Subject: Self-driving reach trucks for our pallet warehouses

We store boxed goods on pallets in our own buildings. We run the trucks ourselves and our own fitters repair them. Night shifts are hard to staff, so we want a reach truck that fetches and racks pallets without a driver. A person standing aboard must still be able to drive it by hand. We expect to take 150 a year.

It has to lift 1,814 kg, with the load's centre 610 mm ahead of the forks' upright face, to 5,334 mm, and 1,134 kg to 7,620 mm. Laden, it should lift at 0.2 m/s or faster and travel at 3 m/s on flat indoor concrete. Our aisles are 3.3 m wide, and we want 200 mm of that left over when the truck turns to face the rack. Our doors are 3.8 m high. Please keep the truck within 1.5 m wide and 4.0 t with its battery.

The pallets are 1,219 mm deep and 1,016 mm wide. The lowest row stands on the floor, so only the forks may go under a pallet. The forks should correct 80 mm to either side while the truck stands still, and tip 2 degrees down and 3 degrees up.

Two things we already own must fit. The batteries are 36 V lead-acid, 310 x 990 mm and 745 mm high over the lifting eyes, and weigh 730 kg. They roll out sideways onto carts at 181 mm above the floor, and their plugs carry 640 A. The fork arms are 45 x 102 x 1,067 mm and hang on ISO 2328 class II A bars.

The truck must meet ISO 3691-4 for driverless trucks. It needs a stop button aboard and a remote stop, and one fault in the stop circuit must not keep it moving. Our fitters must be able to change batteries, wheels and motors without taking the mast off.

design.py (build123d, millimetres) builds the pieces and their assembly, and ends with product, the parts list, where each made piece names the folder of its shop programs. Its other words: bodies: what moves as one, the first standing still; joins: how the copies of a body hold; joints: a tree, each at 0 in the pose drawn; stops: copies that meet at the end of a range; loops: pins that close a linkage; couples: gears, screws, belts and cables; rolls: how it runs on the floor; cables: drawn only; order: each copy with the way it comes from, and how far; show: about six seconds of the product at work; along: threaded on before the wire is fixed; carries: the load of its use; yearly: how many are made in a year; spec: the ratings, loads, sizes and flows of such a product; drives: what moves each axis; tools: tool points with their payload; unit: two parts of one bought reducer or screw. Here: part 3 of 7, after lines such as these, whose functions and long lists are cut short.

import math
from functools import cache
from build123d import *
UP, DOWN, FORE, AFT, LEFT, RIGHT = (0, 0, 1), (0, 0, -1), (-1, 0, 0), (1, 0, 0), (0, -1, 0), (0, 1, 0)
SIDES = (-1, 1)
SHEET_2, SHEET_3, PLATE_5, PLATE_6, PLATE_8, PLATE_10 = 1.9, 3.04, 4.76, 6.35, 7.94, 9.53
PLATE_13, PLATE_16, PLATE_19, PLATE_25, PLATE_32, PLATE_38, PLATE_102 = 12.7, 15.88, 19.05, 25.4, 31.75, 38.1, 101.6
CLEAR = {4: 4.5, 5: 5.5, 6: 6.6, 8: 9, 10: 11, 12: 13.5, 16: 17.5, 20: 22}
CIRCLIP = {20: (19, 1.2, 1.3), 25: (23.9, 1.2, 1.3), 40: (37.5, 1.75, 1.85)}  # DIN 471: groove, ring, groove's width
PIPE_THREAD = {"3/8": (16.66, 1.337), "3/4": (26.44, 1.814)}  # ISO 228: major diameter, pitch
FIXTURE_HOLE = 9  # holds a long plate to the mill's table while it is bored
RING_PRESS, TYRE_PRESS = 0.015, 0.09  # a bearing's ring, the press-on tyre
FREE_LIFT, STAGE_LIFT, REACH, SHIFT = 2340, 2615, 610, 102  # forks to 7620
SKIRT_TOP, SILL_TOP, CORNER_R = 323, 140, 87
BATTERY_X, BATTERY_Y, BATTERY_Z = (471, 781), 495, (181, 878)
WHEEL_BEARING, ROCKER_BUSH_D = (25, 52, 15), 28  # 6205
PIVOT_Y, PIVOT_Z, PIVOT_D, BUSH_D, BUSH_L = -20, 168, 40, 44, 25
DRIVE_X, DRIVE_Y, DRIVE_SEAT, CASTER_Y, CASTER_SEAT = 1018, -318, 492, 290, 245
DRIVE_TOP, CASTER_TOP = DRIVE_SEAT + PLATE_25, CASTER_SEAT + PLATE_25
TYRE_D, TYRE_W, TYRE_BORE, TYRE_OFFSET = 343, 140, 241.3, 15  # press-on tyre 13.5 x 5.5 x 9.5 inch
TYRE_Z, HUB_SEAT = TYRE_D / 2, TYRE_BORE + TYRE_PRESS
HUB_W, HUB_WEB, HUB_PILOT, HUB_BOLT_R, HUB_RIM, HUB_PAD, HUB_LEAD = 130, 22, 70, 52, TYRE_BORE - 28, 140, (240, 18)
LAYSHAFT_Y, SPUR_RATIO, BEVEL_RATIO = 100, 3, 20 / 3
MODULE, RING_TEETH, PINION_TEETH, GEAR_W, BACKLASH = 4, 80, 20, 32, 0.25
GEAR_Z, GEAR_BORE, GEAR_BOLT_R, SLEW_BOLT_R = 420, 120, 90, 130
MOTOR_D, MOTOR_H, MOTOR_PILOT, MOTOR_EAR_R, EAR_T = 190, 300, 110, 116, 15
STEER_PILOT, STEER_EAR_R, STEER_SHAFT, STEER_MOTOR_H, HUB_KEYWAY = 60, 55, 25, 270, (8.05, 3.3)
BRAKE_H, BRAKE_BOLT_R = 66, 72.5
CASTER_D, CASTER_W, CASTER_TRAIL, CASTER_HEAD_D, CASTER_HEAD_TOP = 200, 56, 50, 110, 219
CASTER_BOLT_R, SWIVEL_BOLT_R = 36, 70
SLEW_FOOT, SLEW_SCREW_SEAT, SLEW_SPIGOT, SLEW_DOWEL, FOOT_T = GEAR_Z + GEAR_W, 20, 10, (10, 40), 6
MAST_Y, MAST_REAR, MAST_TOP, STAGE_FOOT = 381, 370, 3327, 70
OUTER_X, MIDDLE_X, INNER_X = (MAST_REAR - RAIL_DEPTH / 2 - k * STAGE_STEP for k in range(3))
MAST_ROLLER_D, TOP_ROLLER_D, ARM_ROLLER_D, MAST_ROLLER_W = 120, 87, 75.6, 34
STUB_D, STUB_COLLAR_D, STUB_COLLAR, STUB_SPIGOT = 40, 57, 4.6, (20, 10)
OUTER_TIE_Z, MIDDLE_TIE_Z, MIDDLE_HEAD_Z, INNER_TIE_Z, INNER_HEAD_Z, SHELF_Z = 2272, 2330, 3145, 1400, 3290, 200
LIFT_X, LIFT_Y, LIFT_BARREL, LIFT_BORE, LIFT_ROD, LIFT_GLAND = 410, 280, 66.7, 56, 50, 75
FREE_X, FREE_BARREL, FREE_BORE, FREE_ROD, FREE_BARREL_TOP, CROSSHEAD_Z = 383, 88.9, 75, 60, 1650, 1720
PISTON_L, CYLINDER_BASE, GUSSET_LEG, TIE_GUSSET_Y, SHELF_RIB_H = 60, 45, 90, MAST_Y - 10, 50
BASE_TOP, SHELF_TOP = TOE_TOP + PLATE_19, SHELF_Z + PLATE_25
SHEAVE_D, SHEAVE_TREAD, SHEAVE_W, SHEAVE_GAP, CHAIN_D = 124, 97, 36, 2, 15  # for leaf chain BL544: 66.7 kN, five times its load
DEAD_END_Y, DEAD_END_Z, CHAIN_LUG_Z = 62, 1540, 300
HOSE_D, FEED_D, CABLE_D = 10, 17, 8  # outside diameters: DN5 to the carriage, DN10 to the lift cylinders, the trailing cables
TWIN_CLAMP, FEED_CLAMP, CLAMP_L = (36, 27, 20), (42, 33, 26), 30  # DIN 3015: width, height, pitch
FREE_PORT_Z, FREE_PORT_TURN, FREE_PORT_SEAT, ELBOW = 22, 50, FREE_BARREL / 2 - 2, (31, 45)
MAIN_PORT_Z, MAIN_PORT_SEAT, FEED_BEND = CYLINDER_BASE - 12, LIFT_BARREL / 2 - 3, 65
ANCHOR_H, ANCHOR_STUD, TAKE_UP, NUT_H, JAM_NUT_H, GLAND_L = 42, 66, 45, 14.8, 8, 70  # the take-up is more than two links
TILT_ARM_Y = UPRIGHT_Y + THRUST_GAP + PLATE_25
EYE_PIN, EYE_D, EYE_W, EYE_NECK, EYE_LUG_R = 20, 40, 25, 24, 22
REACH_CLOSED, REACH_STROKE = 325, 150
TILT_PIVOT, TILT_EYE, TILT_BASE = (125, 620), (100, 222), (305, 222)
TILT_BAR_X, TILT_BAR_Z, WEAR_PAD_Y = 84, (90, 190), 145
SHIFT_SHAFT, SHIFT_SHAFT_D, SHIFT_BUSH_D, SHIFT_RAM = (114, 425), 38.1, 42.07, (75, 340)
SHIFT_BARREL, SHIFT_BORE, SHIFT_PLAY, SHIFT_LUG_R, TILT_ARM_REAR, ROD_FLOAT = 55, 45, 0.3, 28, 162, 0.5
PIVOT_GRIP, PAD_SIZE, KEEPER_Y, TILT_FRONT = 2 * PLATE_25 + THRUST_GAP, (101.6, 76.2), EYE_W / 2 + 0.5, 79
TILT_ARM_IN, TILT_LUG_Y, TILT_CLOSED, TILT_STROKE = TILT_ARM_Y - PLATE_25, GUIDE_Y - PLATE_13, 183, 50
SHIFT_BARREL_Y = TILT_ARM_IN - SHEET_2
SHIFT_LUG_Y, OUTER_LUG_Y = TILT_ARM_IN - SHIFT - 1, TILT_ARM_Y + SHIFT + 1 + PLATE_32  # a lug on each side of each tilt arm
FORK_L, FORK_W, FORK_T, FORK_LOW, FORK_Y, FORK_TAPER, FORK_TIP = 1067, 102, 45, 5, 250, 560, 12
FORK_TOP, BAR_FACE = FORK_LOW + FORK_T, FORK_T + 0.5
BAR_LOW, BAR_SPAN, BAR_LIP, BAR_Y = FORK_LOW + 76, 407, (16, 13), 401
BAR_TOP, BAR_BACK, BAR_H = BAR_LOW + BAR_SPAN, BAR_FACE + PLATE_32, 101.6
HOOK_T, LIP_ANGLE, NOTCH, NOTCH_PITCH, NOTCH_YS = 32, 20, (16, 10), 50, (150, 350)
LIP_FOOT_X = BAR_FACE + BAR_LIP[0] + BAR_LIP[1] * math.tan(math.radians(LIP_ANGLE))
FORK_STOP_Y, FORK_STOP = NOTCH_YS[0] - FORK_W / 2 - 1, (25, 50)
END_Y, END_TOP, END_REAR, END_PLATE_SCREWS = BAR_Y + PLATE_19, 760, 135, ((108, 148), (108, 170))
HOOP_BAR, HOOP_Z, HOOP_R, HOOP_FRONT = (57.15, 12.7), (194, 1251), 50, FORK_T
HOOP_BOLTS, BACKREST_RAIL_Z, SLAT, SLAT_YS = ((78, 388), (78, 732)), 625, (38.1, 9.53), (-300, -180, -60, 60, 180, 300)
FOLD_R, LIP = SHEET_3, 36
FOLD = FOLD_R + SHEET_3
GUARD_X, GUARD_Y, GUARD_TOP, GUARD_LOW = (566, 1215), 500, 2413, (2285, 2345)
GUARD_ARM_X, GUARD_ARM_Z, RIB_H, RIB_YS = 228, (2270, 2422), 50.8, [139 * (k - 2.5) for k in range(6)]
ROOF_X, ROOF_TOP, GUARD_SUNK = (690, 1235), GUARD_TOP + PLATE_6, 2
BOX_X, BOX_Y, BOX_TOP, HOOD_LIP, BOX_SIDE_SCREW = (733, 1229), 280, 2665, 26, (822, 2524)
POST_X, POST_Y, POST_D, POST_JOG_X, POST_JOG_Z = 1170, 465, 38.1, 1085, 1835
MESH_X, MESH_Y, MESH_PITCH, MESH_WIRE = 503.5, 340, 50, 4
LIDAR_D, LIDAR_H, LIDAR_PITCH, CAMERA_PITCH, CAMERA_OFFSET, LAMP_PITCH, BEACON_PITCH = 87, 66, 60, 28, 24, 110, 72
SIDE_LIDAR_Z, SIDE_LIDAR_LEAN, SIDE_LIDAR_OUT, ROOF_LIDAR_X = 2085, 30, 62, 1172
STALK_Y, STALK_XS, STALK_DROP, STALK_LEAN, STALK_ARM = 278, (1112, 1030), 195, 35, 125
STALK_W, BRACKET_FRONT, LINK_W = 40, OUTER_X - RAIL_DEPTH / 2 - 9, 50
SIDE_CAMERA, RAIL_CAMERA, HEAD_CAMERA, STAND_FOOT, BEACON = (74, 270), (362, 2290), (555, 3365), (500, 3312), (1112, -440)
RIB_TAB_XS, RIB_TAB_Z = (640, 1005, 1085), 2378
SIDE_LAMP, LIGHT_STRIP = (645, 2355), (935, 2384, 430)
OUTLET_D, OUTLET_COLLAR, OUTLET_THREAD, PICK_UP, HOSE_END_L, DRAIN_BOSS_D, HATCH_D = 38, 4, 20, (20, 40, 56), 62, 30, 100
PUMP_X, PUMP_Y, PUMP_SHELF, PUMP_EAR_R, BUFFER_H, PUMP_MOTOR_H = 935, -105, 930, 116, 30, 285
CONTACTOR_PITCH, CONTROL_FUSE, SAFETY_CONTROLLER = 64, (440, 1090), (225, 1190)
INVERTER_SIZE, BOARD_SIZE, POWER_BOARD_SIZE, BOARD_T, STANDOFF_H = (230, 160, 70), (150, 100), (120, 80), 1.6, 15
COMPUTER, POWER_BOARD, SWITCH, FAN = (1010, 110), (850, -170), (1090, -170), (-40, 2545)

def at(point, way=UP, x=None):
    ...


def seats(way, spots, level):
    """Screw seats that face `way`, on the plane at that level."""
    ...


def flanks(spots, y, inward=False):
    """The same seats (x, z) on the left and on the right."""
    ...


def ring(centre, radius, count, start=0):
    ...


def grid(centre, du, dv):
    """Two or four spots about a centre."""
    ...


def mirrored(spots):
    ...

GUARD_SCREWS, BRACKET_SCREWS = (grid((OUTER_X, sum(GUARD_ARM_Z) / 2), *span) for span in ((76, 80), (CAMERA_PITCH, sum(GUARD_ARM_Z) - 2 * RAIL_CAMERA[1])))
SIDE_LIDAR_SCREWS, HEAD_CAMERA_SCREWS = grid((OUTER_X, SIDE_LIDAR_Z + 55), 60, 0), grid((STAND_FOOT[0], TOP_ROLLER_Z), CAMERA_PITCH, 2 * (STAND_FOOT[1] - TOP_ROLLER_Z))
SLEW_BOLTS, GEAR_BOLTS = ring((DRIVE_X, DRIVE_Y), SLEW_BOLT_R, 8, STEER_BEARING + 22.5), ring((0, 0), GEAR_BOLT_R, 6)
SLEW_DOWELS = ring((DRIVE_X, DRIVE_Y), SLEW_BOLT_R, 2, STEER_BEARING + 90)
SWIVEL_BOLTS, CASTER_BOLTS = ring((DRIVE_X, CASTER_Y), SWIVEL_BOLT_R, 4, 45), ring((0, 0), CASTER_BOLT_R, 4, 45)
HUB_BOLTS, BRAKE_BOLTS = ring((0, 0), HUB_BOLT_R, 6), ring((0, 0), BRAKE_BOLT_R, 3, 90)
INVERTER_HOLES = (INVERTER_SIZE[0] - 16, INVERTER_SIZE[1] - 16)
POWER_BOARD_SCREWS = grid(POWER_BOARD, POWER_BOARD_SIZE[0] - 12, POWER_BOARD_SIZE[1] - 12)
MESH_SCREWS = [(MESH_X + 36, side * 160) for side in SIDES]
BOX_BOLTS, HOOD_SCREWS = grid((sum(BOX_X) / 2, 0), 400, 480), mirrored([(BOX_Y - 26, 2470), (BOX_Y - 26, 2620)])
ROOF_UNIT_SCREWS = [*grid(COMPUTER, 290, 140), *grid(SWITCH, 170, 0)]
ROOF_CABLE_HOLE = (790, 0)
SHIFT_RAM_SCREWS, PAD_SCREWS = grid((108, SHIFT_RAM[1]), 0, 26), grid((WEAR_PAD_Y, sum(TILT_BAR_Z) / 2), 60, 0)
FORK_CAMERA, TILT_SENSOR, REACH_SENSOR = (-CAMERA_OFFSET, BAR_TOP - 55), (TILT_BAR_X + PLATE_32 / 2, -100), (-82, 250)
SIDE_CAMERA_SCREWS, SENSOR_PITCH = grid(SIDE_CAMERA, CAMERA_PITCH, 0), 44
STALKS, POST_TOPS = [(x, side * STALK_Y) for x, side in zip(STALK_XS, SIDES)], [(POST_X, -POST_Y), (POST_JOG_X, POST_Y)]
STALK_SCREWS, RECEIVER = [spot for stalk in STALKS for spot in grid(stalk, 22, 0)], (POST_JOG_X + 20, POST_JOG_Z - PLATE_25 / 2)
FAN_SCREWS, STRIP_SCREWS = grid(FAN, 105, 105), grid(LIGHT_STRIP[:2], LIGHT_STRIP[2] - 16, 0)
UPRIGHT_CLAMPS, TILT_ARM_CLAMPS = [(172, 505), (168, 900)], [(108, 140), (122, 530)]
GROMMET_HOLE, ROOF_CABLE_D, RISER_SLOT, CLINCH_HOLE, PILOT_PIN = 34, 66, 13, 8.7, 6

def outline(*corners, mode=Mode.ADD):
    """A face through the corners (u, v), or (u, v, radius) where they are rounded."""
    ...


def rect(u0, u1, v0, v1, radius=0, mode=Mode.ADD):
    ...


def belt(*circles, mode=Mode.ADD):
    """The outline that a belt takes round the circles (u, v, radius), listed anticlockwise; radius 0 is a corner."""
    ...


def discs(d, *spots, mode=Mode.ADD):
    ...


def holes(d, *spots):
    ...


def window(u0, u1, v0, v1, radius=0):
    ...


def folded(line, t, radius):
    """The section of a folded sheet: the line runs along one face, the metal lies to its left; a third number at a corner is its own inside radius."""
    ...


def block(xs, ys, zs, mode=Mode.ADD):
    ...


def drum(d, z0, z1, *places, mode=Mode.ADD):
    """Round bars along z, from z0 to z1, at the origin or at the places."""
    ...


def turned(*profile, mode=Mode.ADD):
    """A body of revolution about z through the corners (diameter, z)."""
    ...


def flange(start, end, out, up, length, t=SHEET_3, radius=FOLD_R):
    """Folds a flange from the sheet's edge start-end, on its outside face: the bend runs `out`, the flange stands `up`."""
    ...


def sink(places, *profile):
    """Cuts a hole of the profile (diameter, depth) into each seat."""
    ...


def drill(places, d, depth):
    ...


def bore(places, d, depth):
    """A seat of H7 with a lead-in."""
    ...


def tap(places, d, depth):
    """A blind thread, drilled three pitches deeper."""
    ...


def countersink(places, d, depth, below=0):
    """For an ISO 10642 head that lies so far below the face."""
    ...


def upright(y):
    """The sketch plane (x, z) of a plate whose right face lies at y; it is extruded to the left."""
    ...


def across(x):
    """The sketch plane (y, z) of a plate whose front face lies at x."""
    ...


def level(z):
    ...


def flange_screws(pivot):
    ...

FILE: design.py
def make_tilt_arm():
    rear, knee = TILT_ARM_REAR, SHIFT_SHAFT[1] + 30
    with BuildPart() as arm:
        with BuildSketch(upright(-TILT_ARM_IN)):
            belt((*TILT_PIVOT, TILT_PIVOT[0] - TILT_FRONT), (TILT_FRONT, knee, 0), (rear, knee, 0))
            outline((TILT_FRONT, knee), (TILT_FRONT, TILT_BAR_Z[0]), (TILT_BAR_X + PLATE_32 + 8, TILT_BAR_Z[0]), (rear, SHIFT_RAM[1] + 20, 100), (rear, knee))
            holes(30, SHIFT_RAM)
            holes(FIXTURE_HOLE, *TILT_ARM_CLAMPS)
        extrude(amount=PLATE_25)
        bore(seats(LEFT, [TILT_PIVOT], -TILT_ARM_Y), PIVOT_D, PLATE_25)
        drill(seats(LEFT, flange_screws(TILT_PIVOT), -TILT_ARM_Y), 6, PLATE_25)
        drill(seats(LEFT, SHIFT_RAM_SCREWS, -TILT_ARM_Y), CLEAR[8], PLATE_25)
        bore(seats(LEFT, [SHIFT_SHAFT], -TILT_ARM_Y), SHIFT_BUSH_D, PLATE_25)
    return arm.part


def make_tilt_bar():
    with BuildPart() as bar:
        with BuildSketch(across(TILT_BAR_X)):
            rect(-TILT_ARM_IN, TILT_ARM_IN, *TILT_BAR_Z)
        extrude(amount=PLATE_32)
        tap(seats(FORE, mirrored(PAD_SCREWS), TILT_BAR_X), 6, 13)
        tap(seats(UP, grid(TILT_SENSOR, 0, SENSOR_PITCH), TILT_BAR_Z[1]), 4, 10)
    return bar.part


def make_keeper():
    """Takes the tilt cylinder's rod; its nose, in the lower fork bar's rebate behind the forks' shanks, keeps the bar from swinging out."""
    (x, z), r, seat, front, back, tip = TILT_EYE, EYE_LUG_R, TILT_BAR_Z[1], BAR_FACE + 2, BAR_FACE + BAR_LIP[0] - 1.5, BAR_LOW + BAR_H - BAR_LIP[1] + 2
    with BuildPart() as keeper:
        with BuildSketch(upright(-KEEPER_Y)):
            outline((x + r, seat), (x + r, z + r, r), (x - r, z + r, r), (front, seat + 18, 10), (front, tip, 3), (back, tip, 3), (back, seat, 3))
            holes(EYE_PIN, TILT_EYE)
        extrude(amount=PLATE_19)
    return keeper.part


def make_wear_pad():
    with BuildPart() as pad:
        with BuildSketch(across(TILT_BAR_X)):
            with Locations((WEAR_PAD_Y, sum(TILT_BAR_Z) / 2)):
                RectangleRounded(*PAD_SIZE, 6)
        extrude(amount=-PLATE_6)
        countersink(seats(FORE, PAD_SCREWS, TILT_BAR_X - PLATE_6), 6, PLATE_6)
    return pad.part


def make_barrel_shim():
    """Chosen by thickness, to fill what welding leaves between a tilt arm and the sideshift's barrel."""
    x, z = SHIFT_RAM_SCREWS[0][0], SHIFT_RAM[1]
    with BuildPart() as shim:
        with BuildSketch(upright(-SHIFT_BARREL_Y)):
            rect(x - 14, x + 14, z - SHIFT_BARREL / 2, z + SHIFT_BARREL / 2, 3)
            holes(CLEAR[8], *SHIFT_RAM_SCREWS)
        extrude(amount=SHEET_2)
    return shim.part


def make_shift_shaft():
    """Screwed to the left end plate by its soft core."""
    with BuildPart() as shaft:
        drum(SHIFT_SHAFT_D, -BAR_Y, OUTER_LUG_Y)
        tap([at((0, 0, -BAR_Y), DOWN)], 12, 25)
    return shaft.part


# ---- Fork carriage and forks ----

LATCH_SEAT = at((BAR_FACE + BAR_LIP[0] / 2, -FORK_Y, BAR_TOP + HOOK_T))


def make_fork_bar():
    """The top bar, with the lip and the notches of ISO 2328 class II; turned over, it is the lower one, and the keepers run in its other rebate."""
    (lip, deep), low, (first, last) = BAR_LIP, BAR_TOP - BAR_H, NOTCH_YS
    with BuildPart() as bar:
        with BuildSketch(upright(BAR_Y)):
            outline((BAR_FACE, BAR_TOP), (BAR_FACE, low + deep), (BAR_FACE + lip, low + deep), (BAR_FACE + lip, low), (BAR_BACK, low), (BAR_BACK, BAR_TOP - deep), (LIP_FOOT_X, BAR_TOP - deep), (BAR_FACE + lip, BAR_TOP))
        extrude(amount=2 * BAR_Y)
        with BuildSketch(level(BAR_TOP)):
            with Locations(*grid((BAR_FACE + PLATE_32 / 2, 0), 0, first + last)), GridLocations(0, NOTCH_PITCH, 1, (last - first) // NOTCH_PITCH + 1):
                Rectangle(PLATE_32, NOTCH[0])
        extrude(amount=-NOTCH[1], mode=Mode.SUBTRACT)
        tap(seats(FORE, grid(FORK_CAMERA, CAMERA_PITCH, 0), BAR_FACE), 4, 10)
    return bar.part


def make_fork_stop():
    """Stops a fork at its innermost notch, and stands higher than the camera beside it."""
    out, high = FORK_STOP
    with BuildPart() as stop:
        with BuildSketch(upright(PLATE_19 - FORK_STOP_Y)):
            low, top = FORK_CAMERA[1] - high / 2, FORK_CAMERA[1] + high / 2
            outline((BAR_FACE, low), (BAR_FACE, top), (BAR_FACE - out, top, 6), (BAR_FACE - out, low, 6))
        extrude(amount=PLATE_19)
    return stop.part


def make_shift_lug():
    """Holds the shift shaft; all four are welded on one mandrel."""
    (x, z), r = SHIFT_SHAFT, SHIFT_LUG_R
    with BuildPart() as lug:
        with BuildSketch(upright(PLATE_32 - SHIFT_LUG_Y)):
            outline((BAR_BACK, z - r), (x + r, z - r, r - 4), (x + r, z + r + 2, 20), (BAR_BACK, z + r + 2))
        extrude(amount=PLATE_32)
        bore(seats(LEFT, [SHIFT_SHAFT], -SHIFT_LUG_Y), SHIFT_SHAFT_D + SHIFT_PLAY, PLATE_32)
    return lug.part


def end_plate(side):
    """The forks' hooks pass through its notch, which the backrest then shuts; the shift shaft passes the right one."""
    notch, step, foot = BAR_BACK + 5, HOOP_FRONT + HOOP_BAR[1] + 1, BAR_LOW + BAR_LIP[1] + 1
    low, high = BAR_TOP - BAR_LIP[1] - 1, BAR_TOP + HOOK_T + 4
    with BuildPart() as plate:
        with BuildSketch(upright(END_Y if side > 0 else -BAR_Y)):
            outline((BAR_FACE, foot), (END_REAR - 10, foot, 12), (END_REAR, SHIFT_RAM[1], 60), (END_REAR, high + 40, 60), (END_REAR - 30, END_TOP, 12), (step, END_TOP, 6),
                    (step, high), (notch, high, 6), (notch, low, 6), (BAR_FACE, low))
            holes(12, *HOOP_BOLTS)
            holes(6, *END_PLATE_SCREWS)
            if side > 0:
                window(SHIFT_SHAFT[0] - 21, END_REAR + 30, SHIFT_SHAFT[1] - 21, SHIFT_SHAFT[1] + 21, 18)
        extrude(amount=PLATE_19)
        if side < 0:
            countersink(seats(LEFT, [SHIFT_SHAFT], -END_Y), 12, PLATE_19)
    return plate.part


def make_left_end_plate():
    return end_plate(-1)


def make_right_end_plate():
    return end_plate(1)


def make_fork():
    """A forged arm to ISO 2330; its hooks have the 20 degree faces of ISO 2328."""
    root, back, top = BAR_FACE + BAR_LIP[0] + 1, BAR_BACK - 0.25, BAR_TOP + HOOK_T
    upper, lower, under = BAR_TOP - BAR_LIP[1] + 1, BAR_LOW + BAR_LIP[1] - 2, BAR_LOW - 2
    tip = root + (BAR_TOP - upper) * math.tan(math.radians(LIP_ANGLE))
    with BuildPart() as fork:
        with BuildSketch(upright(FORK_W / 2 - FORK_Y)):
            outline((-FORK_L, FORK_TOP, 4), (-FORK_L, FORK_TOP - FORK_TIP, 4), (FORK_TAPER - FORK_L, FORK_LOW), (FORK_T, FORK_LOW, 35), (FORK_T, under - HOOK_T + 2), (back, under - HOOK_T + 12, 8),
                    (back, lower), (tip, lower), (root, under), (FORK_T, under), (FORK_T, BAR_TOP), (root, BAR_TOP), (tip, upper), (back, upper), (back, top, 8), (0, top, 15), (0, FORK_TOP, 20))
        extrude(amount=FORK_W)
        drill([LATCH_SEAT], 16, HOOK_T)
    return fork.part


def make_backrest_hoop():
    (low, high), (width, t) = HOOP_Z, HOOP_BAR
    with BuildPart() as hoop:
        with BuildSketch(across(HOOP_FRONT)):
            folded([(END_Y + t, low), (END_Y + t, high), (-END_Y - t, high), (-END_Y - t, low)], t, HOOP_R)
        extrude(amount=width)
        drill(flanks(HOOP_BOLTS, END_Y + t), CLEAR[12], t)
        drill(flanks(SIDE_CAMERA_SCREWS, END_Y + t), 4, t)
    return hoop.part


def make_backrest_rail():
    with BuildPart() as rail:
        block((HOOP_FRONT, HOOP_FRONT + HOOP_BAR[1]), (-END_Y, END_Y), (BACKREST_RAIL_Z - HOOP_BAR[0], BACKREST_RAIL_Z))
    return rail.part


def make_backrest_slat():
    with BuildPart() as slat:
        block((HOOP_FRONT, HOOP_FRONT + SLAT[1]), (-SLAT[0] / 2, SLAT[0] / 2), (BACKREST_RAIL_Z, HOOP_Z[1] - HOOP_BAR[1]))
    return slat.part


# ---- Overhead guard, roof box and sensor brackets ----


def make_guard_arm():
    with BuildPart() as arm:
        with BuildSketch(upright(-MAST_Y)):
            outline((GUARD_ARM_X, GUARD_ARM_Z[0], 8), (GUARD_X[0], GUARD_ARM_Z[0]), (GUARD_X[0], GUARD_ARM_Z[1]), (GUARD_ARM_X, GUARD_ARM_Z[1], 8))
            holes(4, *BRACKET_SCREWS)
        extrude(amount=PLATE_19)
        countersink(seats(LEFT, GUARD_SCREWS, -MAST_Y - PLATE_19), 12, PLATE_19, GUARD_SUNK)
    return arm.part


def make_guard_side():
    front, rear = GUARD_X
    with BuildPart() as side:
        with BuildSketch(upright(PLATE_13 - GUARD_Y)):
            outline((front, GUARD_LOW[0], 10), (front + 160, GUARD_LOW[0], 200), (rear - 160, GUARD_LOW[1], 200), (rear, GUARD_LOW[1], 10), (rear, GUARD_TOP), (front, GUARD_TOP, 10))
            holes(4, *grid(SIDE_LAMP, LAMP_PITCH, 0), *STRIP_SCREWS)
            holes(12, SIDE_LAMP, (LIGHT_STRIP[0] - LIGHT_STRIP[2] / 2 + 30, LIGHT_STRIP[1]))
        extrude(amount=PLATE_13)
    return side.part


def guard_bar(x, low):
    with BuildPart() as bar:
        with BuildSketch(across(x)):
            rect(PLATE_13 - GUARD_Y, GUARD_Y - PLATE_13, low + 10, GUARD_TOP)
        extrude(amount=PLATE_13)
    return bar.part


def make_guard_front():
    return guard_bar(GUARD_X[0], GUARD_LOW[0])


def make_guard_rear():
    return guard_bar(GUARD_X[1] - PLATE_13, GUARD_LOW[1])


def make_guard_rib():
    with BuildPart() as rib:
        with BuildSketch(upright(PLATE_10 / 2)):
            rect(GUARD_X[0] + PLATE_13, GUARD_X[1] - PLATE_13, GUARD_TOP - RIB_H, GUARD_TOP)
            holes(4, *[spot for x in RIB_TAB_XS for spot in grid((x, RIB_TAB_Z), CAMERA_PITCH, 0)])
        extrude(amount=PLATE_10)
    return rib.part


def make_roof_plate():
    with BuildPart() as roof:
        with BuildSketch(level(GUARD_TOP)):
            rect(*ROOF_X, -GUARD_Y, GUARD_Y, 15)
            holes(6, *BOX_BOLTS)
            holes(CLEAR[12], *POST_TOPS)
            holes(ROOF_CABLE_D, ROOF_CABLE_HOLE)
            holes(4, *grid(BEACON, BEACON_PITCH, 0), *POWER_BOARD_SCREWS, *ROOF_UNIT_SCREWS)
            holes(12, BEACON)
        extrude(amount=PLATE_6)
        countersink(seats(UP, STALK_SCREWS, ROOF_TOP), 6, PLATE_6)
    return roof.part


def post(x, y, z0, z1, *tapped):
    with BuildPart() as bar:
        drum(POST_D, z0, z1, (x, y))
        for way in tapped:
            tap([at((x, y, z1 if way == UP else z0), way)], 12, 27)
    return bar.part


def make_left_post():
    return post(POST_X, -POST_Y, SKIRT_TOP, GUARD_TOP, UP, DOWN)


def make_right_post():
    return post(POST_X, POST_Y, SKIRT_TOP, POST_JOG_Z - PLATE_25, DOWN)


def make_post_head():
    return post(POST_JOG_X, POST_Y, POST_JOG_Z, GUARD_TOP, UP)

def make_post_link():
    with BuildPart() as link:
        with BuildSketch(level(POST_JOG_Z)):
            belt((POST_JOG_X, POST_Y, LINK_W / 2), (POST_X, POST_Y, LINK_W / 2))
        extrude(amount=-PLATE_25)
        tap(seats(LEFT, grid(RECEIVER, CAMERA_PITCH, 0), POST_Y - LINK_W / 2), 4, 10)
    return link.part


def make_box_base():
    front, rear, top = BOX_X[0] + SHEET_2, BOX_X[1] - SHEET_2, BOX_TOP - 2 * SHEET_2 - 1
    with BuildPart() as base:
        with BuildSketch(across(front + FOLD)):
            folded([(-BOX_Y, top), (-BOX_Y, ROOF_TOP), (BOX_Y, ROOF_TOP), (BOX_Y, top)], SHEET_3, FOLD_R)
        extrude(amount=rear - front - 2 * FOLD)
        for side in SIDES:
            for x, out in ((front + FOLD, FORE), (rear - FOLD, AFT)):
                flange((x, side * BOX_Y, ROOF_TOP + FOLD + 12), (x, side * BOX_Y, top), out, (0, -side, 0), LIP)
        floor = ROOF_TOP + SHEET_3
        drill(seats(UP, BOX_BOLTS, floor), CLEAR[6], SHEET_3)
        drill(seats(UP, ROOF_UNIT_SCREWS + POWER_BOARD_SCREWS, floor), CLEAR[4], SHEET_3)
        drill(seats(UP, [ROOF_CABLE_HOLE], floor), ROOF_CABLE_D + 14, SHEET_3)
        drill(seats(FORE, HOOD_SCREWS, front) + seats(AFT, HOOD_SCREWS, rear), CLINCH_HOLE, SHEET_3)
        drill(seats(LEFT, [BOX_SIDE_SCREW], -BOX_Y), 6, SHEET_3)  # for the earth strap
    return base.part


def make_box_hood():
    (front, rear), edge, relief = BOX_X, BOX_Y + 0.5 - SHEET_2, 2 * SHEET_2 + 1
    with BuildPart() as hood:
        with BuildSketch(upright(edge)):
            folded([(rear, ROOF_TOP + 1), (rear, BOX_TOP), (front, BOX_TOP), (front, ROOF_TOP + 1)], SHEET_2, SHEET_2)
        extrude(amount=2 * edge)
        for side in SIDES:
            y, out = side * edge, (0, side, 0)
            flange((front + relief, y, BOX_TOP), (rear - relief, y, BOX_TOP), out, DOWN, HOOD_LIP, SHEET_2, SHEET_2)
            for x, inward in ((front, AFT), (rear, FORE)):
                flange((x, y, ROOF_TOP + 1), (x, y, BOX_TOP - HOOD_LIP - 1), out, inward, HOOD_LIP, SHEET_2, SHEET_2)
        with BuildSketch(across(front)):
            for radius in (26, 40, 54):
                bridge = math.degrees(7 / radius)
                for start in range(0, 360, 90):
                    SlotArc(Edge.make_three_point_arc(*(ring(FAN, radius, 1, start + turn)[0] for turn in (bridge, 45, 90 - bridge))), 8)
            discs(CLEAR[4], *FAN_SCREWS)
            discs(CLEAR[6], *HOOD_SCREWS)
        extrude(amount=SHEET_2, mode=Mode.SUBTRACT)
        with BuildSketch(across(rear)):
            with Locations((0, FAN[1])), GridLocations(150, 22, 2, 5):
                SlotOverall(120, 8)
            discs(CLEAR[6], *HOOD_SCREWS)
        extrude(amount=-SHEET_2, mode=Mode.SUBTRACT)
        drill(seats(UP, grid((ROOF_LIDAR_X, 0), LIDAR_PITCH, 0), BOX_TOP), CLEAR[6], SHEET_2)
        drill(seats(UP, [(ROOF_LIDAR_X, 0)], BOX_TOP), 16, SHEET_2)
    return hood.part


def on_shelf(out, above=0):
    """The point (y, z) so far out along the left lidar's shelf."""
    sin, cos = math.sin(math.radians(SIDE_LIDAR_LEAN)), math.cos(math.radians(SIDE_LIDAR_LEAN))
    return -MAST_Y - out * cos - above * sin, SIDE_LIDAR_Z - out * sin + above * cos


def shelf_seat(above):
    (y, z), (y_up, z_up) = on_shelf(SIDE_LIDAR_OUT, above), on_shelf(SIDE_LIDAR_OUT, above + 1)
    return at((OUTER_X, y, z), (0, y_up - y, z_up - z), AFT)


def make_lidar_shelf():
    with BuildPart() as shelf:
        with BuildSketch(across(OUTER_X - 45)):
            folded([on_shelf(SIDE_LIDAR_OUT + 46), on_shelf(0), (-MAST_Y, SIDE_LIDAR_Z + 72)], PLATE_5, PLATE_5)
        extrude(amount=90)
        drill(seats(RIGHT, SIDE_LIDAR_SCREWS, -MAST_Y), CLEAR[8], PLATE_5)
        drill([shelf_seat(PLATE_5) * Pos(side * LIDAR_PITCH / 2, 0) for side in SIDES], CLEAR[6], PLATE_5)
        drill([shelf_seat(PLATE_5)], 16, PLATE_5)
    return shelf.part


STALK_KNEE = Location((0, 0, -STALK_DROP), (0, -STALK_LEAN, 0))
STALK_END, STALK_BACK = STALK_KNEE * at((0, 0, -STALK_ARM), DOWN, AFT), STALK_KNEE * at((STALK_W / 2, 0, 45 - STALK_ARM), AFT, UP)


def make_sensor_stalk():
    """Hangs from the roof; a camera goes on its end, or a lidar on its back."""
    half, tip = STALK_W / 2, (STALK_END * Pos(-STALK_W / 2, 0)).position
    with BuildPart() as stalk:
        with BuildSketch(upright(PLATE_19 / 2)):
            folded([(-half, 0), (-half, -STALK_DROP - half * math.tan(math.radians(STALK_LEAN / 2))), (tip.X, tip.Z)], STALK_W, 10)
        extrude(amount=PLATE_19)
        tap(seats(UP, grid((0, 0), 22, 0), 0), 6, 16)
        tap([STALK_END * Pos(side * CAMERA_PITCH / 2, 0) for side in SIDES], 4, 8)
        drill([STALK_BACK * Pos(side * LIDAR_PITCH / 2, 0) for side in SIDES], CLEAR[6], STALK_W)
    return stalk.part


def make_camera_bracket():
    """Holds a camera before the outer rail, behind the way of the tilted fork carriage."""
    (y, z), seat = RAIL_CAMERA, MAST_Y + PLATE_19
    with BuildPart() as bracket:
        with BuildSketch(level(z - 18)):
            folded([(OUTER_X + 28, seat + PLATE_5), (BRACKET_FRONT, seat + PLATE_5), (BRACKET_FRONT, y - 30)], PLATE_5, PLATE_5)
        extrude(amount=36)
        drill(seats(LEFT, BRACKET_SCREWS, seat), CLEAR[4], PLATE_5)
        drill(seats(FORE, grid(RAIL_CAMERA, CAMERA_PITCH, 0), BRACKET_FRONT), 4, PLATE_5)
    return bracket.part


def make_camera_stand():
    """Lifts a colour camera over the mast's head."""
    (x0, z0), (x1, z1), half = STAND_FOOT, HEAD_CAMERA, CAMERA_PITCH / 2 + 10
    with BuildPart() as stand:
        with BuildSketch(upright(-MAST_Y - PLATE_19)):
            outline((x0 - half, z0 - 12, 6), (x0 + half, z0 - 12, 6), (x1 + half, z1 - 14, 6), (x1 + half, z1 + 14, 6), (x1 - half, z1 + 14, 6), (x0 - half, z0 + 12, 6))
            holes(CLEAR[4], *grid(STAND_FOOT, CAMERA_PITCH, 0))
            holes(4, *grid(HEAD_CAMERA, CAMERA_PITCH, 0))
        extrude(amount=PLATE_6)
    return stand.part


def make_mesh_clip():
    front = MESH_X + MESH_WIRE / 2
    with BuildPart() as clip:
        with BuildSketch(upright(35)):
            folded([(front, 70), (front, 0), (MESH_SCREWS[0][0] + 12, 0)], SHEET_3, FOLD_R)
        extrude(amount=70)
        drill([at((MESH_SCREWS[0][0], 0, SHEET_3))], CLEAR[6], SHEET_3)
    return clip.part


# ---- Circuit boards ----


def bare_board(size):
    with BuildPart() as board:
        with BuildSketch():
            Rectangle(*size)
            holes(4.3, *grid((0, 0), size[0] - 12, size[1] - 12))
        extrude(amount=BOARD_T)
    return board.part


def make_interface_board():
    return bare_board(BOARD_SIZE)


def make_power_board():
    return bare_board(POWER_BOARD_SIZE)


# ---- Standard parts ----

HEXAGON = {6: (10, 4), 8: (13, 5.3), 10: (16, 6.4), 12: (18, 7.5), 16: (24, 10)}  # ISO 4017: across flats, head
CAP_HEAD, BUTTON_HEAD, KEY_SIZE = {4: 7, 6: 10, 8: 13, 10: 16, 16: 24}, {6: (10.5, 3.3), 8: (14, 4.4)}, {4: 3, 6: 5, 8: 6, 10: 8, 12: 10, 16: 14, 20: 17}


def hexagon(flats, z0, z1, mode=Mode.ADD):
    with BuildSketch(level(z0)) as section:
        RegularPolygon(flats / 2, 6, major_radius=False)
    extrude(section.sketch, amount=z1 - z0, mode=mode)


def shank(d, length):
    return (d, 0.6 - length), (d - 1.2, -length), (0, -length)


@cache
def hex_bolt(d, length):
    with BuildPart() as bolt:
        turned((0, 0), (d, 0), *shank(d, length))
        hexagon(HEXAGON[d][0], 0, HEXAGON[d][1])
    return bolt.part


@cache
def cap_screw(d, length):
    with BuildPart() as screw:
        turned((0, d), (CAP_HEAD[d] - 0.2 * d, d), (CAP_HEAD[d], 0.9 * d), (CAP_HEAD[d], 0), (d, 0), *shank(d, length))
        hexagon(KEY_SIZE[d], 0.45 * d, d, Mode.SUBTRACT)
    return screw.part


@cache
def button_screw(d, length):
    head, high = BUTTON_HEAD[d]
    with BuildPart() as screw:
        turned((0, high), (0.75 * head, high, 0.25 * d), (head, 0.2 * high), (head, 0), (d, 0), *shank(d, length))
        hexagon(KEY_SIZE[d] - 1, 0.35 * high, high, Mode.SUBTRACT)
    return screw.part


@cache
def flat_screw(d, length):
    head = 2.24 * d if d < 16 else 2.02 * d
    with BuildPart() as screw:
        turned((0, 0), (head, 0), (d, (d - head) / 2), *shank(d, length))
        hexagon(round(0.65 * d), -0.4 * d, 0, Mode.SUBTRACT)
    return screw.part


@cache
def sleeve(hole, d, length):
    """Bushes, washers and bearing rings."""
    with BuildPart() as part:
        turned((hole, 0), (d, 0), (d, length), (hole, length))
    return part.part


@cache
def circlip(size):
    (groove, t, _), (lug, width) = CIRCLIP[size], {20: (4, 2.6), 25: (4.4, 3), 40: (6, 4.4)}[size]
    with BuildPart() as clip:
        with BuildSketch():
            discs(groove + 1.6 * width, (0, 0.2 * width))
            rect(-1.4 * lug, 1.4 * lug, -groove / 2 - lug, 0)
            discs(groove + 2 * lug, (0, 0), mode=Mode.INTERSECT)
            holes(groove, (0, 0))
            window(-lug / 2, lug / 2, -groove, 0)
        extrude(amount=t)
    return clip.part


@cache
def hex_nut(height):
    with BuildPart() as nut:
        hexagon(24, 0, height)
        drum(16, 0, height, mode=Mode.SUBTRACT)
    return nut.part


def make_dowel_pin():
    d, length = SLEW_DOWEL
    with BuildPart() as pin:
        turned((0, 0), (d - 2, 0), (d, 1), (d, length - 1), (d - 2, length), (0, length))
    return pin.part


@cache
def make_clinch_nut():
    with BuildPart() as nut:
        turned((6, -0.9), (CLINCH_HOLE, -0.9), (CLINCH_HOLE, 0), (11, 0), (11, 4), (6, 4))
    return nut.part


@cache
def make_pilot_pin():
    # The sheet flows into a groove under its head
    with BuildPart() as pin:
        turned((0, -0.8), (8.2, -0.8), (8.2, 0), (PILOT_PIN, 0), (PILOT_PIN, 9), (PILOT_PIN - 2.5, 12), (0, 12))
    return pin.part


@cache
def mast_roller(d):
    with BuildPart() as roller:
        turned((STUB_D, 0), (d, 0, 2), (d, MAST_ROLLER_W, 3), (STUB_D, MAST_ROLLER_W))
    return roller.part


@cache
def chain_anchor(stud):
    with BuildPart() as anchor:
        turned((0, ANCHOR_H), (22, ANCHOR_H), (26, ANCHOR_H - 2), (26, 0), (16, 0), *shank(16, stud))
        block((-13, 13), (-CHAIN_D / 2 + 3, CHAIN_D / 2 - 3), (16, ANCHOR_H), Mode.SUBTRACT)
        drill([at((8, 0, 6 - stud), AFT)], 4, 16)
    return anchor.part


def hose_clamp(size, lines, d, screws):
    width, height, _ = size
    with BuildPart() as clamp:
        with BuildSketch(upright(CLAMP_L / 2)):
            outline((-width / 2, 0), (width / 2, 0), (width / 2, height, 2), (-width / 2, height, 2))
            holes(d, *grid((0, height / 2), lines, 0))
        extrude(amount=CLAMP_L)
        drill(seats(UP, grid((0, 0), screws, 0), height), CLEAR[6], height)
    return clamp.part


@cache
def twin_clamp(d):
    return hose_clamp(TWIN_CLAMP, TWIN_CLAMP[2], d, 0)


def make_feed_clamp():
    return hose_clamp(FEED_CLAMP, 0, FEED_D, FEED_CLAMP[2])


def make_port_elbow():
    """A swivel elbow; its outlet looks along x."""
    out, up = ELBOW
    with BuildPart() as elbow:
        drum(PIPE_THREAD["3/8"][0], -12, 0)
        hexagon(22, 0, 14)
        drum(22, 14, out + 11)
        drum(21, 0, up, at((0, 0, out), AFT))
        drum(10, -12, out + 6, mode=Mode.SUBTRACT)
        drum(10, 0, up, at((0, 0, out), AFT), mode=Mode.SUBTRACT)
    return elbow.part


def make_hose_end():
    """Its long hexagon reaches through the rear wall."""
    with BuildPart() as end:
        turned((19, -16), (PIPE_THREAD["3/4"][0], -16), (PIPE_THREAD["3/4"][0], 0), (31, 0), (31, HOSE_END_L), (19, HOSE_END_L))
        hexagon(32, 0, 34)
        drum(19, 0, 34, mode=Mode.SUBTRACT)
    return end.part


@cache
def plain_wheel(d, width):
    seat, deep = WHEEL_BEARING[1] - RING_PRESS, WHEEL_BEARING[2]
    half = [(seat - 8, width / 2 - deep), (seat, width / 2 - deep), (seat, width / 2), (d - 6, width / 2), (d, width / 2 - 6)]
    with BuildPart() as wheel:
        turned(*[(size, -z) for size, z in reversed(half)], *half)
    return wheel.part


def make_drive_tyre():
    with BuildPart() as tyre:
        turned((TYRE_BORE, -TYRE_W / 2), (TYRE_BORE + 14, -TYRE_W / 2), (TYRE_D, 8 - TYRE_W / 2, 14), (TYRE_D, TYRE_W / 2 - 8, 14), (TYRE_BORE + 14, TYRE_W / 2), (TYRE_BORE, TYRE_W / 2))
    return tyre.part


def make_rubber_buffer():
    with BuildPart() as buffer:
        turned((0, BUFFER_H - 8), (8, BUFFER_H - 8), (8, BUFFER_H), (40, BUFFER_H), (40, 0), (8, 0), *shank(8, 10))
    return buffer.part


def make_fork_latch():
    with BuildPart() as latch:
        turned((0, 34), (22, 34, 4), (22, 24, 3), (9, 20), (9, 6), (16, 6), (16, -20), (14, -20), (14, -HOOK_T - 8), (0, -HOOK_T - 8))
        hexagon(22, 0, 6)
    return latch.part


# ---- Hydraulic cylinders ----


def lift_barrel(outside, inside, rod, stroke, length):
    """Single acting; it stands on z = 0 and is held by one screw from below."""
    with BuildPart() as barrel:
        drum(outside, 0, length)
        drum(inside, CYLINDER_BASE, CYLINDER_BASE + PISTON_L + stroke, mode=Mode.SUBTRACT)
        drum(rod + 0.1, CYLINDER_BASE, length, mode=Mode.SUBTRACT)
        drum(20, 0, 28, mode=Mode.SUBTRACT)
    return barrel.part


def lift_ram(inside, rod, top):
    with BuildPart() as ram:
        drum(inside - 0.1, CYLINDER_BASE, CYLINDER_BASE + PISTON_L)
        drum(rod, CYLINDER_BASE, top)
        drum(16, top - 32, top, mode=Mode.SUBTRACT)
    return ram.part


MAIN_PORT = at((0, -MAIN_PORT_SEAT, MAIN_PORT_Z), LEFT, UP)


def make_main_barrel():
    """The cross hose joins the two barrels' bosses; of their G3/8 ports, the right one takes the feed and the left one a plug"""
    length, thread = CYLINDER_BASE + PISTON_L + STAGE_LIFT + GLAND_L, PIPE_THREAD["3/8"][0]
    with BuildPart() as barrel:
        add(lift_barrel(LIFT_BARREL, LIFT_BORE, LIFT_ROD, STAGE_LIFT, length))
        turned((LIFT_BORE, length - GLAND_L), (LIFT_GLAND, length - GLAND_L), (LIFT_GLAND, length), (LIFT_BORE, length))
        with Locations(at((0, 0, MAIN_PORT_Z), RIGHT)):
            drum(22, 15, LIFT_BARREL / 2 + 12)
        sink([MAIN_PORT * Pos(0, 0, 3)], (27, 0), (27, 3), (thread, 3), (thread, 17), (10, 17), (10, 20))
        drum(10, 0, CYLINDER_BASE - MAIN_PORT_Z, MAIN_PORT * at((0, 0, -16), AFT), mode=Mode.SUBTRACT)
    return barrel.part


def make_main_ram():
    return lift_ram(LIFT_BORE, LIFT_ROD, MIDDLE_HEAD_Z - BASE_TOP)


FREE_PORT = Rot(0, 0, FREE_PORT_TURN) * at((FREE_PORT_SEAT, 0, FREE_PORT_Z), AFT, UP)


def make_free_barrel():
    thread = PIPE_THREAD["3/8"][0]
    with BuildPart() as barrel:
        add(lift_barrel(FREE_BARREL, FREE_BORE, FREE_ROD, FREE_LIFT / 2, FREE_BARREL_TOP - SHELF_TOP))
        with BuildSketch(level(DEAD_END_Z - SHELF_TOP)):
            belt((0, DEAD_END_Y, 17), (0, -DEAD_END_Y, 17))
            holes(FREE_BARREL - 2, (0, 0))
            holes(CLEAR[16], *grid((0, 0), 0, 2 * DEAD_END_Y))
        extrude(amount=-PLATE_25)
        sink([FREE_PORT * Pos(0, 0, 3)], (27, 0), (27, 3), (thread, 3), (thread, 17), (10, 17), (10, 27))
        drum(10, 0, CYLINDER_BASE - FREE_PORT_Z, FREE_PORT * at((0, 0, -20), AFT), mode=Mode.SUBTRACT)
    return barrel.part


def make_free_ram():
    return lift_ram(FREE_BORE, FREE_ROD, CROSSHEAD_Z - SHELF_TOP)


def eye(z, width, neck):
    """A pin's eye at z, with its neck toward z + neck."""
    with Locations(at((0, 0, z), RIGHT)):
        drum(EYE_D, -width / 2, width / 2)
    drum(EYE_W - 1, z, z + neck)
    with Locations(at((0, 0, z), RIGHT)):
        drum(EYE_PIN + 0.1, -width / 2, width / 2, mode=Mode.SUBTRACT)


def eye_barrel(outside, inside, rod, stroke, width, piston):
    """Double acting; the base eye lies at the origin and the rod leaves toward +z."""
    floor = EYE_NECK + 10
    with BuildPart() as barrel:
        eye(0, width, EYE_NECK)
        drum(outside, EYE_NECK, floor + stroke + 2 * piston)
        drum(inside, floor, floor + piston + stroke, mode=Mode.SUBTRACT)
        drum(rod + 0.1, floor, floor + stroke + 2 * piston, mode=Mode.SUBTRACT)
    return barrel.part


def eye_rod(inside, rod, closed, piston):
    with BuildPart() as part:
        eye(closed, EYE_W, -EYE_NECK)
        drum(inside - 0.1, EYE_NECK + 10, EYE_NECK + 10 + piston)
        drum(rod, EYE_NECK + 10, closed - EYE_NECK)
    return part.part


def make_reach_barrel():
    return eye_barrel(50, 40, 25, REACH_STROKE, EYE_W, 48)


def make_reach_rod():
    return eye_rod(40, 25, REACH_CLOSED, 48)


def make_tilt_barrel():
    return eye_barrel(75, 63, 35, TILT_STROKE, 2 * TILT_LUG_Y - 1, 21)


def make_tilt_rod():
    return eye_rod(63, 35, TILT_CLOSED, 21)


def make_shift_barrel():
    """With a rod through both ends; drawn in its place between the tilt arms."""
    (x, z), r = SHIFT_RAM, SHIFT_BARREL / 2
    with BuildPart() as barrel:
        for side in SIDES:
            block((x - r, x + 47), (side * (SHIFT_BARREL_Y - 28), side * SHIFT_BARREL_Y), (z - r, z + r))
        with Locations(at((x, 0, z), RIGHT)):
            drum(SHIFT_BARREL, -SHIFT_BARREL_Y, SHIFT_BARREL_Y)
            drum(SHIFT_BORE, -SHIFT - 15, SHIFT + 15, mode=Mode.SUBTRACT)
            drum(25.1, -SHIFT_BARREL_Y, SHIFT_BARREL_Y, mode=Mode.SUBTRACT)
        drill(flanks(SHIFT_RAM_SCREWS, SHIFT_BARREL_Y), 8, 18)
    return barrel.part


def make_shift_rod():
    """Its ends only push on the end plates, so the shift shaft alone guides the carriage."""
    with BuildPart() as rod:
        drum(25, ROD_FLOAT - BAR_Y, BAR_Y - ROD_FLOAT)
        drum(SHIFT_BORE - 0.1, -15, 15)
    return rod.part


# ---- Drive unit ----


def slew_race(d, z, gap):
    """The corners of a ring's face with its raceway, from below."""
    return (d + gap, z - 6), (d + 8 + gap, z), (d + gap, z + 6)


def slew_outer(race, outside, foot, top, bolts):
    with BuildPart() as outer:
        turned((race + 0.1, foot + 4), *slew_race(race, (foot + top) / 2, 0.1), (race + 0.1, top), (outside, top), (outside, foot + 4))
        drill(seats(UP, bolts, top), 10, 20)
    return outer.part


def slew_inner(race, hole, foot, top, bolts, seat):
    with BuildPart() as inner:
        turned((race, foot), *slew_race(race, (foot + top) / 2, 0), (race, top - 4), (hole, top - 4), (hole, foot))
        sink(seats(UP, bolts, top), (17, 0), (17, top - foot - seat), (CLEAR[10], top - foot - seat), (CLEAR[10], top - foot))
    return inner.part


def make_slewing_ring_outer():
    bolts, dowels = ([(x - DRIVE_X, y - DRIVE_Y) for x, y in spots] for spots in (SLEW_BOLTS, SLEW_DOWELS))
    with BuildPart() as outer:
        add(slew_outer(220, 290, SLEW_FOOT, DRIVE_SEAT, bolts))
        drill(seats(UP, dowels, DRIVE_SEAT), SLEW_DOWEL[0], 18)
    return outer.part


def make_slewing_ring_inner():
    return slew_inner(220, GEAR_BORE, SLEW_FOOT, DRIVE_SEAT, GEAR_BOLTS, SLEW_SCREW_SEAT)


def make_swivel_ring_outer():
    return slew_outer(106, 165, CASTER_HEAD_TOP, CASTER_SEAT, ring((0, 0), SWIVEL_BOLT_R, 4, 45))


def make_swivel_ring_inner():
    return slew_inner(106, 40, CASTER_HEAD_TOP, CASTER_SEAT, CASTER_BOLTS, 10)


WHEEL_AXIS, SPUR_Z, CROWN_R = at((0, 0, TYRE_Z), RIGHT), (366, 390), 80
INPUT_R, BEVEL_R = LAYSHAFT_Y / (1 + SPUR_RATIO), CROWN_R / BEVEL_RATIO


def gearbox_input(gap, mode=Mode.ADD):
    drum(2 * INPUT_R - 0.5 + 8 * gap, SPUR_Z[0] - gap, SPUR_Z[1] + gap, mode=mode)
    drum(44 + gap, SPUR_Z[1], SLEW_FOOT, mode=mode)


def gearbox_layshaft(gap, mode=Mode.ADD):
    axis = (0, LAYSHAFT_Y)
    drum(2 * (LAYSHAFT_Y - INPUT_R) - 0.5 + 8 * gap, SPUR_Z[0] - gap, SPUR_Z[1] + gap, axis, mode=mode)
    drum(35 + gap, TYRE_Z + CROWN_R + 14, SPUR_Z[0], axis, mode=mode)
    drum(2 * BEVEL_R - 0.5 + 8 * gap, TYRE_Z + CROWN_R - 18 - gap, TYRE_Z + CROWN_R + 14, axis, mode=mode)


def gearbox_output(gap, mode=Mode.ADD):
    with Locations(WHEEL_AXIS):
        drum(60 + gap, TYRE_OFFSET, 156 + gap, mode=mode)
        drum(2 * CROWN_R + 16 + 8 * gap, LAYSHAFT_Y + BEVEL_R + 0.25 - gap, 134 + gap, mode=mode)


def make_gearbox_housing():
    with BuildPart() as housing:
        drum(220, GEAR_Z - 24, GEAR_Z)
        drum(GEAR_BORE - 0.05, GEAR_Z, SLEW_FOOT + SLEW_SPIGOT)  # centres the ring gear and the slewing ring
        drum(44.1, GEAR_Z, SLEW_FOOT + SLEW_SPIGOT, mode=Mode.SUBTRACT)
        with BuildSketch(level(SPUR_Z[0] - 10)):
            belt((0, 0, 50), (0, LAYSHAFT_Y, 83))
        extrude(amount=GEAR_Z - 20 - SPUR_Z[0] + 10)
        with BuildSketch(upright(145)):
            belt((0, TYRE_Z, 104), (55, SPUR_Z[0] - 10, 0), (-55, SPUR_Z[0] - 10, 0))
        extrude(amount=145 - TYRE_W / 2 - 6)
        with Locations(WHEEL_AXIS):
            drum(120, TYRE_OFFSET + 21, 168)
        for cavity in (gearbox_input, gearbox_layshaft, gearbox_output):
            cavity(0.1, Mode.SUBTRACT)
        drill(seats(UP, GEAR_BOLTS, GEAR_Z), 10, 21)
    return housing.part


def make_gearbox_input():
    with BuildPart() as shaft:
        gearbox_input(0)
        drum(30, SLEW_FOOT - 52, SLEW_FOOT, mode=Mode.SUBTRACT)
    return shaft.part


def make_gearbox_layshaft():
    with BuildPart() as shaft:
        gearbox_layshaft(0)
    return shaft.part


def make_gearbox_output():
    with BuildPart() as shaft:
        gearbox_output(0)
        with Locations(WHEEL_AXIS):
            drum(130, TYRE_OFFSET, TYRE_OFFSET + 20)
            drum(HUB_PILOT - 0.05, TYRE_OFFSET - 16, TYRE_OFFSET)
        drill(seats(LEFT, [(x, z + TYRE_Z) for x, z in HUB_BOLTS], TYRE_OFFSET), 12, 20)
    return shaft.part


def motor_case(d, height, ear_r, ear_t, screw):
    """Stands on z = 0 by four ears; four tie rods hold its vented end shield."""
    ears = ring((0, 0), ear_r, 4, 45)
    with BuildSketch() as foot:
        Circle(d / 2)
        for u, v in ears:
            belt((0, 0, 0.3 * d), (u, v, 1.4 * screw))
        holes(CLEAR[screw], *ears)
    extrude(foot.sketch, amount=ear_t)
    turned((0, 0), (d, 0), (d, 36), (d - 8, 36), (d - 8, height - 52), (d, height - 52), (d, height, 5), (0, height))
    drum(8, 30, height - 46, *ring((0, 0), d / 2 - 4.5, 4))
    with Locations((0, 0, height - 28)), PolarLocations(d / 2, 12, 15):
        Box(12, 0.14 * d, 24, mode=Mode.SUBTRACT)


def make_traction_stator():
    with BuildPart() as stator:
        motor_case(MOTOR_D, MOTOR_H, MOTOR_EAR_R, EAR_T, 10)
        drum(MOTOR_PILOT - 0.05, -8, 0)
        block((-MOTOR_D / 2 - 28, 0), (-45, 45), (170, 235))
        drum(112, 30, MOTOR_H - 40, mode=Mode.SUBTRACT)
        drum(30.1, -8, MOTOR_H, mode=Mode.SUBTRACT)
        drill(seats(UP, BRAKE_BOLTS, MOTOR_H), 8, 18)
    return stator.part


def make_traction_rotor():
    with BuildPart() as rotor:
        drum(30, SLEW_FOOT - 50 - DRIVE_TOP, MOTOR_H + 40)
        drum(40, 30.1, MOTOR_H - 40.1)
        drum(111, 55, MOTOR_H - 65)
    return rotor.part


def make_brake_body():
    with BuildPart() as body:
        turned((50, 0), (165, 0), (165, 11), (158, 11), (158, 32), (165, 32), (165, BRAKE_H, 3), (50, BRAKE_H), (50, 22.1), (128, 22.1), (128, 10.9), (50, 10.9))
        drill(seats(UP, BRAKE_BOLTS, BRAKE_H), CLEAR[8], BRAKE_H)
    return body.part


def make_brake_disc():
    with BuildPart() as disc:
        turned((30, 11), (126, 11), (126, 22), (48, 22), (48, 40), (30, 40))
    return disc.part


def make_steering_motor():
    with BuildPart() as motor:
        motor_case(84, STEER_MOTOR_H - 30, STEER_EAR_R, EAR_T, 8)
        drum(STEER_PILOT - 0.05, -8, 0)
        drum(58, 0, STEER_MOTOR_H)
        drum(30.1, -8, 40, mode=Mode.SUBTRACT)
        drum(56, 19.9, 40.1, mode=Mode.SUBTRACT)
    return motor.part


KEY_SEAT = at((STEER_SHAFT / 2 - 4, 0, GEAR_Z + GEAR_W / 2 - DRIVE_TOP), AFT, UP)  # DIN 6885


def make_steering_shaft():
    end = GEAR_Z - DRIVE_TOP + 0.5
    with BuildPart() as shaft:
        turned((10, end), (STEER_SHAFT, end), (STEER_SHAFT, SLEW_FOOT - DRIVE_TOP), (30, SLEW_FOOT - DRIVE_TOP), (30, 20), (54, 20), (54, 40), (0, 40), (0, end + 24), (10, end + 24))
        with BuildSketch(Plane(KEY_SEAT)):
            SlotOverall(KEY_L, KEY_B)
        extrude(amount=KEY_H, mode=Mode.SUBTRACT)
    return shaft.part


# ---- Pump, valves, battery and controls ----


def make_pump_motor():
    with BuildPart() as motor:
        motor_case(MOTOR_D, PUMP_MOTOR_H, PUMP_EAR_R, 13, 8)
        block((-35, 35), (0, -MOTOR_D / 2 - 20), (165, 225))
    return motor.part


def make_gear_pump():
    with BuildPart() as pump:
        drum(110, -45, 0)
        with BuildSketch(level(-45)):
            RectangleRounded(88, 104, 26)
        extrude(amount=-100)
        drum(34, 0, 56, at((0, 0, -95), LEFT), at((0, 0, -95), AFT))
    return pump.part


def foot_plate(size, screws, d, t=FOOT_T):
    """The plate by which a unit is screwed down."""
    with BuildSketch() as plate:
        RectangleRounded(*size, min(6, min(size) / 4))
        holes(CLEAR[d], *screws)
    extrude(plate.sketch, amount=t)


def case(size, z0, z1, radius=4, centre=(0, 0)):
    with BuildSketch(level(z0)) as plan:
        with Locations(centre):
            RectangleRounded(*size, radius)
    extrude(plan.sketch, amount=z1 - z0)


def make_return_filter():
    with BuildPart() as unit:
        foot_plate((120, 84), grid((0, 0), 104, 0), 6)
        turned((0, 52), (50, 52), (80, 40), (80, 0), (66, 0), (66, -200), (0, -200))
    return unit.part


def make_filler_cap():
    with BuildPart() as unit:
        foot_plate((86, 56), grid((0, 0), 70, 0), 6)
        turned((0, 46), (56, 46, 8), (56, 22), (40, 22), (40, -80), (6, -80), (6, -170), (0, -170))
    return unit.part


def valve_block(size, pitch, d, coils):
    with BuildPart() as unit:
        foot_plate((pitch + 2.8 * d, size[1]), grid((0, 0), pitch, 0), d)
        case(size[:2], 0, size[2], 2)
        drum(32, size[2], size[2] + 45, *coils)
    return unit.part


def make_lift_valve():
    with BuildPart() as unit:
        add(valve_block((92, 100, 80), 110, 6, grid((0, 0), 48, 52)))
        drum(19, 0, 22, at((25, -50, 60), LEFT))  # the pressure sensor
    return unit.part


def make_carriage_valve():
    return valve_block((108, 70, 45), 130, 8, [(36 * k, 0) for k in (-1, 0, 1)])


def make_inverter():
    length, width, height = INVERTER_SIZE
    with BuildPart() as unit:
        foot_plate((length, width), grid((0, 0), *INVERTER_HOLES), 6)
        case((length - 32, width - 10), 0, height - 12, 10)
        drum(16, 0, height, *[(40 * k, 50) for k in range(-2, 3)])
        case((46, 24), 0, height, centre=(0, -50))
    return unit.part


def boxed_unit(size, pitch, terminals=()):
    with BuildPart() as unit:
        foot_plate((pitch + 16, size[1]), grid((0, 0), pitch, 0), 6)
        case(size[:2], 0, size[2])
        for x in terminals:
            drum(12, 0, size[2] + 14, (x, 0))
    return unit.part


def make_contactor():
    """Two contactors on one bracket, linked in series."""
    with BuildPart() as pair:
        foot_plate((96, CONTACTOR_PITCH + 56), grid((0, 0), 80, CONTACTOR_PITCH), 6)
        for centre in grid((0, 0), 0, CONTACTOR_PITCH):
            case((62, 56), 0, 96, centre=centre)
        drum(12, 0, 110, *grid((0, 0), 36, CONTACTOR_PITCH))
        case((25, CONTACTOR_PITCH + 25), 98, 104, centre=(-18, 0))
    return pair.part


def make_fuse_holder():
    return boxed_unit((100, 36, 30), 120, (-31, 31))


def small_fuse():
    return boxed_unit((50, 26, 24), 66, (-15, 15))


def make_converter():
    return boxed_unit((122, 66, 48), 140, (-40, 40))


def make_steering_controller():
    return boxed_unit((132, 96, 42), 150)


def make_safety_controller():
    return boxed_unit((132, 90, 45), 150)


def make_horn():
    with BuildPart() as horn:
        foot_plate((126, 24), grid((0, 0), 110, 0), 6)
        turned((0, 0), (60, 0), (90, 22), (90, 34, 4), (30, 42), (0, 42))
    return horn.part


def make_foot_switch():
    with BuildPart() as pedal:
        foot_plate((146, 100), grid((0, 0), 130, 0), 6)
        with BuildSketch(upright(45)):
            outline((-55, 0), (55, 0), (55, 34, 6), (-55, 16, 4))
        extrude(amount=90)
    return pedal.part


BATTERY_MID, PLUG = sum(BATTERY_X) / 2, (BATTERY_X[0] + 48, 60 - BATTERY_Y)


def make_battery():
    (x0, x1), (z0, z1) = BATTERY_X, BATTERY_Z
    with BuildPart() as battery:
        with BuildSketch(level(z0)):
            rect(x0, x1, -BATTERY_Y, BATTERY_Y, 8)
        extrude(amount=z1 - z0)
        for y in (PLATE_10 - BATTERY_Y, BATTERY_Y):
            with BuildSketch(upright(y)):
                outline((BATTERY_MID - 60, z1), (BATTERY_MID + 70, z1), (BATTERY_MID + 45, z1 + 48, 12), (BATTERY_MID - 35, z1 + 48, 12))
                holes(26, (BATTERY_MID + 5, z1 + 20))
            extrude(amount=PLATE_10)
        drum(30, z1, z1 + 14, *[(BATTERY_MID + 75 * side, 85 * k) for side in SIDES for k in range(-4, 5)])  # 18 cells
    return battery.part


def make_battery_plug():
    with BuildPart() as plug:
        case((84, 120), 0, 42, 6)
    return plug.part


def make_tiller():
    with BuildPart() as tiller:
        turned((0, 22), (16, 22), (16, 50), (52, 88, 6), (40, 102, 6), (0, 102))
        add(tiller.part.moved(Pos(0, 60)), mode=Mode.REPLACE)
        foot_plate((100, 60), grid((0, 0), 84, 0), 6)
        turned((0, -45), (50, -45), (50, 18), (66, 18), (66, 32, 4), (0, 32))
        block((-10, 10), (0, 70), (20, 30))
    return tiller.part


def make_control_handle():
    with BuildPart() as handle:
        turned((0, 0), (76, 0), (76, 12, 3), (44, 24), (28, 48), (0, 48))
        with BuildSketch(upright(24)):
            outline((-50, 40, 16), (55, 40, 14), (55, 84, 18), (-50, 92, 20))
        extrude(amount=48)
        drill(seats(DOWN, grid((0, 0), 0, 56), 0), 6, 10)
    return handle.part


def make_display():
    with BuildPart() as display:
        drum(70, 0, 12)
        with BuildSketch(upright(62)):
            outline((-24, 12, 4), (28, 12, 4), (14, 92, 6), (-24, 92, 6))
        extrude(amount=124)
        drill(seats(DOWN, grid((0, 0), 0, 50), 0), 6, 10)
    return display.part


# ---- Autonomy kit and lamps ----


def make_computer():
    with BuildPart() as unit:
        foot_plate((306, 156), grid((0, 0), 290, 140), 4, 8)
        case((272, 156), 0, 90)
        with Locations((0, 0, 90)), GridLocations(16, 0, 16, 1):
            Box(4, 148, 50)
    return unit.part


def make_network_switch():
    with BuildPart() as unit:
        foot_plate((186, 90), grid((0, 0), 170, 0), 4, 8)
        case((154, 90), 0, 45)
    return unit.part
